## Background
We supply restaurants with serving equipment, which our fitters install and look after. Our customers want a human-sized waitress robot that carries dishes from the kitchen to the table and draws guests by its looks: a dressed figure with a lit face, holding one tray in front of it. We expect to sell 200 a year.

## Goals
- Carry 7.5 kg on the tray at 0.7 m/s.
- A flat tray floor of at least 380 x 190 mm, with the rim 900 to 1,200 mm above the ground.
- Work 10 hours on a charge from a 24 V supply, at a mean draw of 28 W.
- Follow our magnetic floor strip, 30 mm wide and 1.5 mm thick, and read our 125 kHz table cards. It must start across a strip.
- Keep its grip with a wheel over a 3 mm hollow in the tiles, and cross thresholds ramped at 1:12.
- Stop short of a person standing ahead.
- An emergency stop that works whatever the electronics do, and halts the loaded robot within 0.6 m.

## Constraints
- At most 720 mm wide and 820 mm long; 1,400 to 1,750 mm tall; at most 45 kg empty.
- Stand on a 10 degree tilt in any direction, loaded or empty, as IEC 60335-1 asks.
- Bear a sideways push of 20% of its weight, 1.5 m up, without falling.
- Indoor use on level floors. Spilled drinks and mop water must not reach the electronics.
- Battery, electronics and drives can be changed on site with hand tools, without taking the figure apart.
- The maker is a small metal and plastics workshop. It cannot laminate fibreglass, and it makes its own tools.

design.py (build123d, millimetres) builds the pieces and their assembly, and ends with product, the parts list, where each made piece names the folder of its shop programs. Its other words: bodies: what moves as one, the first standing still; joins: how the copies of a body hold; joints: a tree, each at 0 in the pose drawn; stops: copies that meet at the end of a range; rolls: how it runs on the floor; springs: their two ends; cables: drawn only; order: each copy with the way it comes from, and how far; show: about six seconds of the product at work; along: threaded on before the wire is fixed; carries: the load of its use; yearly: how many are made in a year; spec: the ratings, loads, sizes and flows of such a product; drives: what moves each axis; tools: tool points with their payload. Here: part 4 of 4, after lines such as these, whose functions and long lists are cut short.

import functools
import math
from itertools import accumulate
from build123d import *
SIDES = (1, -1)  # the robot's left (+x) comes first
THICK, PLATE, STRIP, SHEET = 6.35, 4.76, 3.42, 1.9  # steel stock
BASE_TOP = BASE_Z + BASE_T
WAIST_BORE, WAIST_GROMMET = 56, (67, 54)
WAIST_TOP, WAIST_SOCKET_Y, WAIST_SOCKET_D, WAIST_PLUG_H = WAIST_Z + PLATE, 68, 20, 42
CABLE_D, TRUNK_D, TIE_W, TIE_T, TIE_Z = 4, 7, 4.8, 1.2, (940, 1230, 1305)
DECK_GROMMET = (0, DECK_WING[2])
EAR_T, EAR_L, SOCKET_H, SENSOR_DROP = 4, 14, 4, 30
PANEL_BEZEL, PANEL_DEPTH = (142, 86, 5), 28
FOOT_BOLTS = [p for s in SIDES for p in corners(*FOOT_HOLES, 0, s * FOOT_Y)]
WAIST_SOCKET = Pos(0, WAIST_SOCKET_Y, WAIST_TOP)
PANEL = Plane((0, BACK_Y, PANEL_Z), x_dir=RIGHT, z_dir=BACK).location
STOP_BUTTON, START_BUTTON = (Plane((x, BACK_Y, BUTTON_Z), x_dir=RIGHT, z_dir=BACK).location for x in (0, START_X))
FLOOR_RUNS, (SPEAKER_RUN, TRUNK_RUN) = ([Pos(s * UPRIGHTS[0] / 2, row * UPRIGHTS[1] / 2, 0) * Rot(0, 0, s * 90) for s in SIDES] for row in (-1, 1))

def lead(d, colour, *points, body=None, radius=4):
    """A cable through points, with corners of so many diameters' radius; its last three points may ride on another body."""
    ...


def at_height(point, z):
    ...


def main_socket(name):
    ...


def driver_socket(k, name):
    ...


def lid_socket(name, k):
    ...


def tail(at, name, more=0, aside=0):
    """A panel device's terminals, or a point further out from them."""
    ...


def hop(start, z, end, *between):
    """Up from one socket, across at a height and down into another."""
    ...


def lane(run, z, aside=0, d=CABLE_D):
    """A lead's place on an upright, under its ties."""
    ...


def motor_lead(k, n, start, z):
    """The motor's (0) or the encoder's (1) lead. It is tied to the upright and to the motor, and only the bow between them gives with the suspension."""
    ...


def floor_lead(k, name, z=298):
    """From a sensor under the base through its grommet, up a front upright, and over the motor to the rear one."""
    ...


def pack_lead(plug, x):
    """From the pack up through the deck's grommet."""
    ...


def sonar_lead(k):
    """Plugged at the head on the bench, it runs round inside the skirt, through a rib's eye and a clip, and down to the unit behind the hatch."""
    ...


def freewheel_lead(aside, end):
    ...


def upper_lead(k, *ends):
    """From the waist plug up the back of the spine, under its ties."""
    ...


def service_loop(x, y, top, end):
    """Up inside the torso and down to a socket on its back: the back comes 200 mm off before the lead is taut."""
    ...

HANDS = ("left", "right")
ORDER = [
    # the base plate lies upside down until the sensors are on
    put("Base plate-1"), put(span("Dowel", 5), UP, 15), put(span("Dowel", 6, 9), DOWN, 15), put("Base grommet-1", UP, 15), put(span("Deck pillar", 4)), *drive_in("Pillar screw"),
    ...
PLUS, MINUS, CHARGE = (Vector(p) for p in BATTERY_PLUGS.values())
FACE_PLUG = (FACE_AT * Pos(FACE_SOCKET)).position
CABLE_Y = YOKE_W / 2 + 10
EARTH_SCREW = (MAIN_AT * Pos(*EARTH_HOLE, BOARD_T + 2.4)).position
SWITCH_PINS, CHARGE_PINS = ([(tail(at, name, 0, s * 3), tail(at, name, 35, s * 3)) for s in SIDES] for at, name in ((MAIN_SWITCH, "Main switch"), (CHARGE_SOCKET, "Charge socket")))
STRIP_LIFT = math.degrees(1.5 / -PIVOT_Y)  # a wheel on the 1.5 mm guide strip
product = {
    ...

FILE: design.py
    # Rails
    #   24 V pack, 12 Ah: plus through the 10 A fuse and the breaker switch to the main board, minus straight to it; 1.5 mm2; 7.5 A at most
    #   24 V drive rail, 6.4 A peak: through two relays in series to both driver boards. The stop button has two contacts, one in the coils' feed and one in their return, and either cuts the drives.
    #     The second relay closes first, and the drivers' capacitors fill through 100 ohm; the first closes once the rail is up. The controller reads the rail, the feed and the return,
    #     and so finds a welded or bridged contact. A relay on each driver board drops with the second, takes its motor off the bridge and lays it on a resistor of 2.2 ohm, 10 W.
    #     Both brake with 67 N for each m/s, so that the rear castors stay down under a full tray; at 1 m/s a resistor takes 10 W.
    #     The freewheel switch opens both brakes and the coils' feed, so that the robot can be pushed and cannot drive. Like others of its kind it has no holding brake, and is parked on the level
    #   24 V auxiliary, 0.5 A: strip sensor, voice module, face board
    #   5 V, 1 A: from the main board's converter to its controller, the encoders, card reader, sonar unit, radio, touch panel and start button
    #   charge, 2 A: from the socket to the pack's own charge port; the charger's plug bridges two more poles, which bars driving
    # Each motor hangs on its driver board, each encoder on the main board, the four sonar heads on the sonar unit, the speakers on the voice module.
    # One trunk runs to the waist socket; panel, both buttons and face hang on its plug. No plug fits a socket of another voltage or use.
    # Apart from the pack's single wires, each lead is drawn as one sheath round all its cores, without the plugs at its ends
    "cables": [
        lead(3, "red", *pack_lead(PLUS, 4), (4, DECK_GROMMET[1], 260), at_height(lid_socket("Fuse holder", 1), 260), lid_socket("Fuse holder", 1)),
        lead(3, "red", lid_socket("Fuse holder", 0), at_height(lid_socket("Fuse holder", 0), 320), *SWITCH_PINS[1][::-1]),
        lead(3, "red", *SWITCH_PINS[0], at_height(main_socket("supply") + (-2.5, 0, 0), 300), main_socket("supply") + (-2.5, 0, 0)),
        lead(3, "black", *pack_lead(MINUS, 0), (0, DECK_GROMMET[1], 265), at_height(main_socket("supply") + (2.5, 0, 0), 265), main_socket("supply") + (2.5, 0, 0)),
        lead(3, "green", EARTH_SCREW, at_height(EARTH_SCREW, 258), (134, 140, 258), (134, 103, 200), (*FOOT_BOLTS[0], 130), (*FOOT_BOLTS[0], BASE_TOP + PLATE + 5)),
        lead(4, "black", *CHARGE_PINS[0], (-4, DECK_GROMMET[1], 285), *pack_lead(CHARGE, -4)[::-1]),
        lead(4, "grey", *CHARGE_PINS[1], at_height(main_socket("charger"), 300), main_socket("charger")),
        *(lead(4, "red", *hop(main_socket(f"{hand} power"), 275 + 6 * k, driver_socket(k, "power"))) for k, hand in enumerate(HANDS)),
        *(lead(4, "grey", *hop(main_socket(f"{hand} driver"), 258, driver_socket(k, "signal"))) for k, hand in enumerate(HANDS)),
        *(motor_lead(k, 0, driver_socket(k, "motor"), 272) for k in (0, 1)),
        *(motor_lead(k, 1, main_socket(f"{hand} encoder"), 288) for k, hand in enumerate(HANDS)),
        floor_lead(0, "Strip sensor"), floor_lead(1, "Card reader"),
        freewheel_lead(0, main_socket("freewheel")), *(freewheel_lead(-4 * s, driver_socket(k, "freewheel")) for k, s in enumerate(SIDES)),
        *(lead(4, "grey", *hop(main_socket(socket), 268, lid_socket(name, k)), radius=3.2)
          for socket, name, k in (("sonar", "Sonar unit", 4), ("voice", "Voice module", 0), ("radio", "Radio module", 0))),
        *(sonar_lead(k) for k in range(4)),
        lead(4, "black", lid_socket("Voice module", 1), at_height(lid_socket("Voice module", 1), 300), lane(SPEAKER_RUN, 350), lane(SPEAKER_RUN, 660),
             (lane(SPEAKER_RUN, 0).X, WAIST_GROMMET[1], 690), (*WAIST_GROMMET, 722), (*WAIST_GROMMET, 822), (WAIST_GROMMET[0], lid_socket("Speaker", 0).Y, 822),
             at_height(lid_socket("Speaker", 0), 822), lid_socket("Speaker", 0)),
        lead(TRUNK_D, "black", main_socket("trunk"), at_height(main_socket("trunk"), 300), *(lane(TRUNK_RUN, z, d=TRUNK_D) for z in (345, 670)),
             (0, WAIST_SOCKET_Y, 700), tail(WAIST_SOCKET, "Waist socket")),
        upper_lead(0, 965, *service_loop(112, 50, 1145, (PANEL * Pos(0, 0, -PANEL_DEPTH - SOCKET_H)).position)),
        upper_lead(1, 985, *service_loop(85, 36, 1130, tail(START_BUTTON, "Start button"))),
        upper_lead(2, 1345, (0, CABLE_Y, 1375), (0, CABLE_Y, FACE_PLUG.Z), FACE_PLUG),
        upper_lead(3, 975, *service_loop(-85, 36, 1130, tail(STOP_BUTTON, "Stop button"))),
    ],
    "order": ORDER,
    # It is for level indoor floors, with steps of 2 mm at most and thresholds ramped at 1:12 and taken square on, and it drives only forward, where its sonars look, at 0.7 m/s at most.
    "show": [{"light": True, "seconds": 0.5}, {"move": {"roll": 300}, "seconds": 1.2}, {"move": {"roll": 330, "left suspension": STRIP_LIFT, "right suspension": STRIP_LIFT}, "seconds": 0.2},
             {"move": {"roll": 360, "left suspension": 0, "right suspension": 0}, "seconds": 0.2}, {"move": {"roll": 800}, "seconds": 1.6},
             {"light": True, "seconds": 1}, {"move": {"roll": 1200}, "seconds": 1.5}],
    "spec": {"size": [654, 732, 1560], "grams": 33000, "volts": 24, "watts": 28, "run_hours": 10},
}
